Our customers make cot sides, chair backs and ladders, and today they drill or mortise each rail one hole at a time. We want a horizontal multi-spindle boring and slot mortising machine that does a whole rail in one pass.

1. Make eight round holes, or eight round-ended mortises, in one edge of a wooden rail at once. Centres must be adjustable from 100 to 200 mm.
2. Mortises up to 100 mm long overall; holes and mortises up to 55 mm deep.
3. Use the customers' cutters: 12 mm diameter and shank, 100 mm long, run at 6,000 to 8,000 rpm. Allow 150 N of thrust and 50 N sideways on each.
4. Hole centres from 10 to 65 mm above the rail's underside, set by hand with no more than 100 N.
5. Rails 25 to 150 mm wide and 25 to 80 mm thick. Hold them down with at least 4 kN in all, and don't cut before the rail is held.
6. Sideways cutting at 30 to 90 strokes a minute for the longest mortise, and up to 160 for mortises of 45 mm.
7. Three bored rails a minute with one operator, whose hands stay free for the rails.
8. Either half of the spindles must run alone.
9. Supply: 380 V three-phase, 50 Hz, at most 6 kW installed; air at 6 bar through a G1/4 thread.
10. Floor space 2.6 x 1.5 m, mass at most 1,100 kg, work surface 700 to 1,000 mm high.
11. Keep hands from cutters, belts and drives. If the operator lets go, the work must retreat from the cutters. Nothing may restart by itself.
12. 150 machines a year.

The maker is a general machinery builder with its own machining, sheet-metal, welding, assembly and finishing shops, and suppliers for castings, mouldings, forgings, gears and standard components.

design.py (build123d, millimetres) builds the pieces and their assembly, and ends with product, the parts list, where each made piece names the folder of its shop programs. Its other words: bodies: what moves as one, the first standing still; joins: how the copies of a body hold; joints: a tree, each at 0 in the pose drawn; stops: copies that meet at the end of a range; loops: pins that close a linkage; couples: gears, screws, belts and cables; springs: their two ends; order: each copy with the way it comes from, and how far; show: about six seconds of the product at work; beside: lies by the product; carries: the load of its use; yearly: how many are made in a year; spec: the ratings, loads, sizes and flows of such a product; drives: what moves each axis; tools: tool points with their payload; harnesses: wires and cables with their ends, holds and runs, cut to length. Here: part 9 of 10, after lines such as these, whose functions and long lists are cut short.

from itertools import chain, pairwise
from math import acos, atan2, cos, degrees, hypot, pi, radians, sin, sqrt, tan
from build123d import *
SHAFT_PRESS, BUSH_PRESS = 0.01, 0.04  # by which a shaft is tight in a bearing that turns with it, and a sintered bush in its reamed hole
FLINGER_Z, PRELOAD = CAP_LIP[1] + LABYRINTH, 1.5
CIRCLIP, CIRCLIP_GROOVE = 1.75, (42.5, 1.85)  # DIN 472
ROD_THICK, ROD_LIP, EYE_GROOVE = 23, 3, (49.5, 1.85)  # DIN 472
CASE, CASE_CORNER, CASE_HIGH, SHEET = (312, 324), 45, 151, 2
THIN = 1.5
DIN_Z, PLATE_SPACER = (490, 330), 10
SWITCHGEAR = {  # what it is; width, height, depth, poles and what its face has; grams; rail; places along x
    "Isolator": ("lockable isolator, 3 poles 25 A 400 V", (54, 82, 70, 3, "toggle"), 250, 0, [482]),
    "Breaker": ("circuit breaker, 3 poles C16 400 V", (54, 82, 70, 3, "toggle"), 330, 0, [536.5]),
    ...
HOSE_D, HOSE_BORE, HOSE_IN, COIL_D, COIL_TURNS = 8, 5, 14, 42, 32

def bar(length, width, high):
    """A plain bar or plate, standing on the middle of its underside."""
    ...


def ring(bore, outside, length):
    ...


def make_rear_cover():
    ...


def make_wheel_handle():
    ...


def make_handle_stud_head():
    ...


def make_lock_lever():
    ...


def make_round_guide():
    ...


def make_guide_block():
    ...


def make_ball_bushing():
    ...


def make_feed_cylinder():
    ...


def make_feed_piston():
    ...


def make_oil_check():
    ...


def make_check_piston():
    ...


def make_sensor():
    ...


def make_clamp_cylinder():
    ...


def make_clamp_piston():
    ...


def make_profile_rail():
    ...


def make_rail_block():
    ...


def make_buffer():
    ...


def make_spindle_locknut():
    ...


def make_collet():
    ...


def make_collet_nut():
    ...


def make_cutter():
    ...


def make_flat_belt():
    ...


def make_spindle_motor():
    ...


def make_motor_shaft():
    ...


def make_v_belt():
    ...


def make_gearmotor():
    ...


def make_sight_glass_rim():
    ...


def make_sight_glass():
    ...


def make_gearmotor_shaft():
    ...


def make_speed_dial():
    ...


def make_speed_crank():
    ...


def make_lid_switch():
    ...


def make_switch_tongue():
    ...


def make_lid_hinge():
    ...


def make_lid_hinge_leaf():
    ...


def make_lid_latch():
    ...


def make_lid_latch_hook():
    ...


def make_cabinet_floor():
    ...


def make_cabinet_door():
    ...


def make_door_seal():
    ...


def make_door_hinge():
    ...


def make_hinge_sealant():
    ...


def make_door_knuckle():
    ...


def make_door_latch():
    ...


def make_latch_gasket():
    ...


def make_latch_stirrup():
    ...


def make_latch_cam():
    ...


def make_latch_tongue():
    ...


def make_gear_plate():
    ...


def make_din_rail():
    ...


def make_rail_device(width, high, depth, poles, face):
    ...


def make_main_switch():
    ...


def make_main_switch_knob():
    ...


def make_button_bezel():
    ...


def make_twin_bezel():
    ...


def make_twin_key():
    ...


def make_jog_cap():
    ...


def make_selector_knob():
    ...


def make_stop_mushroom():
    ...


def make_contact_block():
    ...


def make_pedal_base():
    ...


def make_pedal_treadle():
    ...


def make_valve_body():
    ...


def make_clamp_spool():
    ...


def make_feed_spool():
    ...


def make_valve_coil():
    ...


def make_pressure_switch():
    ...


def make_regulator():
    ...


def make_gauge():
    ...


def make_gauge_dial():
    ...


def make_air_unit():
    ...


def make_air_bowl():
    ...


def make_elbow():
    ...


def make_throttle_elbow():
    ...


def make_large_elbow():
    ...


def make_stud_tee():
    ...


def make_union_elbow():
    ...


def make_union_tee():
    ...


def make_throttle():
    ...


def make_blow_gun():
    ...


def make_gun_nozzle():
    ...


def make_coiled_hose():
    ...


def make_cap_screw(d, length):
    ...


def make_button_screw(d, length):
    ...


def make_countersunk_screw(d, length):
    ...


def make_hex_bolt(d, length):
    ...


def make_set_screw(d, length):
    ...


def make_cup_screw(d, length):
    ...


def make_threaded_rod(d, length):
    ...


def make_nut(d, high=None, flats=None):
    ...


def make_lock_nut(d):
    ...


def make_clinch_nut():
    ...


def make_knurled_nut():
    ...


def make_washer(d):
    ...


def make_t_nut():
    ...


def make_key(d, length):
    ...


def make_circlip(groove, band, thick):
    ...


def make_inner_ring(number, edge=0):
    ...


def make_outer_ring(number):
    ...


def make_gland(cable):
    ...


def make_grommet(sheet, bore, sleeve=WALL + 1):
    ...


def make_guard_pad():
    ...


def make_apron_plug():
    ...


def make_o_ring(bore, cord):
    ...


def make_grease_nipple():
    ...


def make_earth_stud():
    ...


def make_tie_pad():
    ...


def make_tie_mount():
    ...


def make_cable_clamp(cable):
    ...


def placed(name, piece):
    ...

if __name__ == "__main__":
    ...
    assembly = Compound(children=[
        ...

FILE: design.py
        *placed("Cabinet floor", make_cabinet_floor()),  # Cabinet floor
        *placed("Gear plate", make_gear_plate()),  # Gear plate
        *placed("Cabinet door", make_cabinet_door()),  # Cabinet door
        *placed("Rear cover", make_rear_cover()),  # Rear cover
        *placed("Earth stud", make_earth_stud()),  # Earth stud
        *placed("Earth lock washer", make_washer(5)),  # Earth lock washer
        *placed("Screw bush", ring(17.05, 22 + BUSH_PRESS, 20)),  # Screw bush
        *placed("Pinion bush", ring(15, 21 + BUSH_PRESS, 15)),  # Pinion bush
        *placed("Thrust shaft washer", ring(17, 29.6, 4.5)),  # Thrust shaft washer
        *placed("Thrust housing washer", ring(18, 30, 4.5)),  # Thrust housing washer
        *placed("Key 5x20", make_key(17, 20)),  # Key 5x20
        *placed("Grease nipple", make_grease_nipple()),  # Grease nipple
        *placed("Lock lever", make_lock_lever()),  # Lock lever
        *placed("Wheel washer", ring(6.6, 22, 2)),  # Wheel washer
        *placed("Wheel handle", make_wheel_handle()),  # Wheel handle
        *placed("Handle stud head", make_handle_stud_head()),  # Handle stud head
        *placed("Profile rail", make_profile_rail()),  # Profile rail
        *placed("Rail block", make_rail_block()),  # Rail block
        *placed("Buffer", make_buffer()),  # Buffer
        *placed("Port seal", make_o_ring(4, 1.5)),  # Port seal
        *placed("T nut", make_t_nut()),  # T nut
        *placed("Bearing 6002 inner", make_inner_ring(6002)),  # Bearing 6002 inner
        *placed("Bearing 6002 outer", make_outer_ring(6002)),  # Bearing 6002 outer
        *placed("Bearing 6203 inner", make_inner_ring(6203)),  # Bearing 6203 inner
        *placed("Bearing 6203 outer", make_outer_ring(6203)),  # Bearing 6203 outer
        *placed("Collet", make_collet()),  # Collet
        *placed("Cutter", make_cutter()),  # Cutter
        *placed("Circlip", make_circlip(CIRCLIP_GROOVE[0], 3.9, CIRCLIP)),  # Circlip
        *placed("Preload spring", ring(33, 39.6, PRELOAD)),  # Preload spring
        *placed("Spindle locknut", make_spindle_locknut()),  # Spindle locknut
        *placed("Collet nut", make_collet_nut()),  # Collet nut
        *placed("Flat belt", make_flat_belt()),  # Flat belt
        *placed("Spindle motor", make_spindle_motor()),  # Spindle motor
        *placed("Motor shaft", make_motor_shaft()),  # Motor shaft
        *placed("Key 8x40", make_key(24, 40)),  # Key 8x40
        *placed("Apron plug", make_apron_plug()),  # Apron plug
        *placed("Bearing 6206 inner", make_inner_ring(6206, 1)),  # Bearing 6206 inner
        *placed("Bearing 6206 outer", make_outer_ring(6206)),  # Bearing 6206 outer
        *placed("Key 8x32", make_key(24, 32)),  # Key 8x32
        *placed("Sensor", make_sensor()),  # Sensor
        *placed("Case grommet", make_grommet(SHEET, 12, 2)),  # Case grommet
        *placed("Lid switch", make_lid_switch()),  # Lid switch
        *placed("Switch tongue", make_switch_tongue()),  # Switch tongue
        *placed("Bearing 6204 inner", make_inner_ring(6204)),  # Bearing 6204 inner
        *placed("Bearing 6204 outer", make_outer_ring(6204)),  # Bearing 6204 outer
        *placed("Eye circlip", make_circlip(EYE_GROOVE[0], 4.4, 1.75)),  # Eye circlip
        *placed("Gearmotor", make_gearmotor()),  # Gearmotor
        *placed("Gearmotor shaft", make_gearmotor_shaft()),  # Gearmotor shaft
        *placed("Speed dial", make_speed_dial()),  # Speed dial
        *placed("Speed crank", make_speed_crank()),  # Speed crank
        *placed("Sight glass rim", make_sight_glass_rim()),  # Sight glass rim
        *placed("Sight glass", make_sight_glass()),  # Sight glass
        *placed("Rating plate", bar(1, 50, 80)),  # Rating plate
        *placed("V belt", make_v_belt()),  # V belt
        *placed("Guard pad", make_guard_pad()),  # Guard pad
        *placed("Lid hinge", make_lid_hinge()),  # Lid hinge
        *placed("Lid hinge leaf", make_lid_hinge_leaf()),  # Lid hinge leaf
        *placed("Lid latch", make_lid_latch()),  # Lid latch
        *placed("Lid latch hook", make_lid_latch_hook()),  # Lid latch hook
        *placed("Round guide", make_round_guide()),  # Round guide
        *placed("Guide block", make_guide_block()),  # Guide block
        *placed("Ball bushing", make_ball_bushing()),  # Ball bushing
        *placed("Feed cylinder", make_feed_cylinder()),  # Feed cylinder
        *placed("Feed piston", make_feed_piston()),  # Feed piston
        *placed("Rod nut", make_nut(18, 9, 27)),  # Rod nut
        *placed("Oil check", make_oil_check()),  # Oil check
        *placed("Check piston", make_check_piston()),  # Check piston
        *placed("Knurled nut", make_knurled_nut()),  # Knurled nut
        *placed("Elbow", make_elbow()),  # Elbow
        *placed("Throttle elbow", make_throttle_elbow()),  # Throttle elbow
        *placed("Large elbow", make_large_elbow()),  # Large elbow
        *placed("Clamp cylinder", make_clamp_cylinder()),  # Clamp cylinder
        *placed("Clamp piston", make_clamp_piston()),  # Clamp piston
        *placed("Union elbow", make_union_elbow()),  # Union elbow
        *placed("Union tee", make_union_tee()),  # Union tee
        *placed("Blow gun", make_blow_gun()),  # Blow gun
        *placed("Gun nozzle", make_gun_nozzle()),  # Gun nozzle
        *placed("Gun tail", make_nut(HOSE_D, 8, 13)),  # Gun tail
        *placed("Gland for 10", make_gland(10)),  # Gland for 10
        *placed("Gland nut", make_nut(16, 5, 22)),  # Gland nut
        *placed("Twin bezel", make_twin_bezel()),  # Twin bezel
        *placed("Start key", make_twin_key()),  # Start key
        *placed("Stop key", make_twin_key()),  # Stop key
        *placed("Contact block", make_contact_block()),  # Contact block
        *placed("Twin contacts", make_contact_block()),  # Twin contacts
        *placed("Stop contacts", make_contact_block()),  # Stop contacts
        *placed("Stop bezel", make_button_bezel()),  # Stop bezel
        *placed("Stop mushroom", make_stop_mushroom()),  # Stop mushroom
        *placed("Feed spool", make_feed_spool()),  # Feed spool
        *placed("Clamp spool", make_clamp_spool()),  # Clamp spool
        *placed("Feed valve", make_valve_body()),  # Feed valve
        *placed("Feed coil", make_valve_coil()),  # Feed coil
        *placed("Clamp valve", make_valve_body()),  # Clamp valve
        *placed("Clamp coil", make_valve_coil()),  # Clamp coil
        *placed("Pressure switch", make_pressure_switch()),  # Pressure switch
        *placed("Regulator", make_regulator()),  # Regulator
        *placed("Air unit", make_air_unit()),  # Air unit
        *placed("Air bowl", make_air_bowl()),  # Air bowl
        *placed("Gauge", make_gauge()),  # Gauge
        *placed("Gauge dial", make_gauge_dial()),  # Gauge dial
        *placed("Stud tee", make_stud_tee()),  # Stud tee
        *placed("Throttle", make_throttle()),  # Throttle
        *placed("Coiled hose", make_coiled_hose()),  # Coiled hose
        *placed("Tie mount", make_tie_mount()),  # Tie mount
        *placed("Cable clamp 5", make_cable_clamp(5)),  # Cable clamp 5
        *placed("Cable clamp 8", make_cable_clamp(8)),  # Cable clamp 8
        *placed("Grommet for 4", make_grommet(THIN, 4)),  # Grommet for 4
        *placed("Grommet for 5", make_grommet(THIN, 5)),  # Grommet for 5
        *placed("Grommet for 6", make_grommet(THIN, 6)),  # Grommet for 6
        *placed("Grommet for 8", make_grommet(THIN, 8)),  # Grommet for 8
        *placed("Grommet for 10", make_grommet(THIN, 10)),  # Grommet for 10
        *placed("Gland for 5", make_gland(5)),  # Gland for 5
        *placed("Gland for 6", make_gland(6)),  # Gland for 6
        *placed("Gland for 8", make_gland(8)),  # Gland for 8
        *placed("Din rail", make_din_rail()),  # Din rail
        *placed("Isolator", make_rail_device(*SWITCHGEAR["Isolator"][1])),  # Isolator
        *placed("Breaker", make_rail_device(*SWITCHGEAR["Breaker"][1])),  # Breaker
        *placed("Motor starter", make_rail_device(*SWITCHGEAR["Motor starter"][1])),  # Motor starter
        *placed("Power supply", make_rail_device(*SWITCHGEAR["Power supply"][1])),  # Power supply
        *placed("Safety relay", make_rail_device(*SWITCHGEAR["Safety relay"][1])),  # Safety relay
        *placed("Logic module", make_rail_device(*SWITCHGEAR["Logic module"][1])),  # Logic module
        *placed("Control strip", make_rail_device(*SWITCHGEAR["Control strip"][1])),  # Control strip
        *placed("Earth bar", make_rail_device(*SWITCHGEAR["Earth bar"][1])),  # Earth bar
        *placed("Power strip", make_rail_device(*SWITCHGEAR["Power strip"][1])),  # Power strip
        *placed("Plate spacer", ring(6.4, 16, PLATE_SPACER)),  # Plate spacer
        *placed("Main switch", make_main_switch()),  # Main switch
        *placed("Main switch knob", make_main_switch_knob()),  # Main switch knob
        *placed("Pedal base", make_pedal_base()),  # Pedal base
        *placed("Pedal treadle", make_pedal_treadle()),  # Pedal treadle
        *placed("Tie pad", make_tie_pad()),  # Tie pad
        *placed("Door seal", make_door_seal()),  # Door seal
        *placed("Door hinge", make_door_hinge()),  # Door hinge
        *placed("Hinge sealant", make_hinge_sealant()),  # Hinge sealant
        *placed("Door knuckle", make_door_knuckle()),  # Door knuckle
        *placed("Door latch", make_door_latch()),  # Door latch
        *placed("Latch cam", make_latch_cam()),  # Latch cam
        *placed("Latch gasket", make_latch_gasket()),  # Latch gasket
        *placed("Latch stirrup", make_latch_stirrup()),  # Latch stirrup
        *placed("Latch tongue", make_latch_tongue()),  # Latch tongue
        *placed("Selector bezel", make_button_bezel()),  # Selector bezel
        *placed("Selector knob", make_selector_knob()),  # Selector knob
        *placed("Jog bezel", make_button_bezel()),  # Jog bezel
        *placed("Jog cap", make_jog_cap()),  # Jog cap
        *placed("Cap screw M4x25", make_cap_screw(4, 25)),  # Cap screw M4x25
        *placed("Cap screw M4x35", make_cap_screw(4, 35)),  # Cap screw M4x35
        *placed("Cap screw M4x40", make_cap_screw(4, 40)),  # Cap screw M4x40
        *placed("Cap screw M5x12", make_cap_screw(5, 12)),  # Cap screw M5x12
        *placed("Cap screw M5x20", make_cap_screw(5, 20)),  # Cap screw M5x20
        *placed("Cap screw M5x65", make_cap_screw(5, 65)),  # Cap screw M5x65
        *placed("Cap screw M6x12", make_cap_screw(6, 12)),  # Cap screw M6x12
        *placed("Cap screw M6x16", make_cap_screw(6, 16)),  # Cap screw M6x16
        *placed("Cap screw M6x20", make_cap_screw(6, 20)),  # Cap screw M6x20
        *placed("Cap screw M6x25", make_cap_screw(6, 25)),  # Cap screw M6x25
        *placed("Cap screw M6x65", make_cap_screw(6, 65)),  # Cap screw M6x65
        *placed("Cap screw M8x20", make_cap_screw(8, 20)),  # Cap screw M8x20
        *placed("Cap screw M8x25", make_cap_screw(8, 25)),  # Cap screw M8x25
        *placed("Cap screw M8x40", make_cap_screw(8, 40)),  # Cap screw M8x40
        *placed("Cap screw M8x45", make_cap_screw(8, 45)),  # Cap screw M8x45
        *placed("Cap screw M8x65", make_cap_screw(8, 65)),  # Cap screw M8x65
        *placed("Cap screw M8x100", make_cap_screw(8, 100)),  # Cap screw M8x100
        *placed("Cap screw M10x25", make_cap_screw(10, 25)),  # Cap screw M10x25
        *placed("Cap screw M10x30", make_cap_screw(10, 30)),  # Cap screw M10x30
        *placed("Cap screw M10x40", make_cap_screw(10, 40)),  # Cap screw M10x40
        *placed("Cap screw M10x100", make_cap_screw(10, 100)),  # Cap screw M10x100
        *placed("Button screw M4x6", make_button_screw(4, 6)),  # Button screw M4x6
        *placed("Countersunk screw M4x12", make_countersunk_screw(4, 12)),  # Countersunk screw M4x12
        *placed("Button screw M4x8", make_button_screw(4, 8)),  # Button screw M4x8
        *placed("Button screw M4x10", make_button_screw(4, 10)),  # Button screw M4x10
        *placed("Button screw M5x10", make_button_screw(5, 10)),  # Button screw M5x10
        *placed("Button screw M6x10", make_button_screw(6, 10)),  # Button screw M6x10
        *placed("Button screw M6x12", make_button_screw(6, 12)),  # Button screw M6x12
        *placed("Hex bolt M8x20", make_hex_bolt(8, 20)),  # Hex bolt M8x20
        *placed("Hex bolt M8x25", make_hex_bolt(8, 25)),  # Hex bolt M8x25
        *placed("Hex bolt M8x35", make_hex_bolt(8, 35)),  # Hex bolt M8x35
        *placed("Hex bolt M8x100", make_hex_bolt(8, 100)),  # Hex bolt M8x100
        *placed("Hex bolt M10x25", make_hex_bolt(10, 25)),  # Hex bolt M10x25
        *placed("Hex bolt M10x30", make_hex_bolt(10, 30)),  # Hex bolt M10x30
        *placed("Hex bolt M10x35", make_hex_bolt(10, 35)),  # Hex bolt M10x35
        *placed("Hex bolt M12x45", make_hex_bolt(12, 45)),  # Hex bolt M12x45
        *placed("Hex bolt M12x55", make_hex_bolt(12, 55)),  # Hex bolt M12x55
        *placed("Hex bolt M16x50", make_hex_bolt(16, 50)),  # Hex bolt M16x50
        *placed("Set screw M6x8", make_set_screw(6, 8)),  # Set screw M6x8
        *placed("Set screw M8x50", make_set_screw(8, 50)),  # Set screw M8x50
        *placed("Set screw M10x12", make_cup_screw(10, 12)),  # Set screw M10x12
        *placed("Threaded rod M8x125", make_threaded_rod(8, 125)),  # Threaded rod M8x125
        *placed("Threaded rod M10x280", make_threaded_rod(10, 280)),  # Threaded rod M10x280
        *placed("Nut M4", make_nut(4)),  # Nut M4
        *placed("Nut M5", make_nut(5)),  # Nut M5
        *placed("Nut M8", make_nut(8)),  # Nut M8
        *placed("Clinch nut M4", make_clinch_nut()),  # Clinch nut M4
        *placed("Thin nut M10", make_nut(10, 5)),  # Thin nut M10
        *placed("Thin nut M12", make_nut(12, 6)),  # Thin nut M12
        *placed("Thin nut M12x1", make_nut(12, 6)),  # Thin nut M12x1
        *placed("Thin nut M16", make_nut(16, 8)),  # Thin nut M16
        *placed("Thin nut M16x1.5", make_nut(16, 8)),  # Thin nut M16x1.5
        *placed("Lock nut M8", make_lock_nut(8)),  # Lock nut M8
        *placed("Lock nut M12", make_lock_nut(12)),  # Lock nut M12
        *placed("Washer M5", make_washer(5)),  # Washer M5
        *placed("Washer M8", make_washer(8)),  # Washer M8
        *placed("Washer M12", make_washer(12)),  # Washer M12
    ])
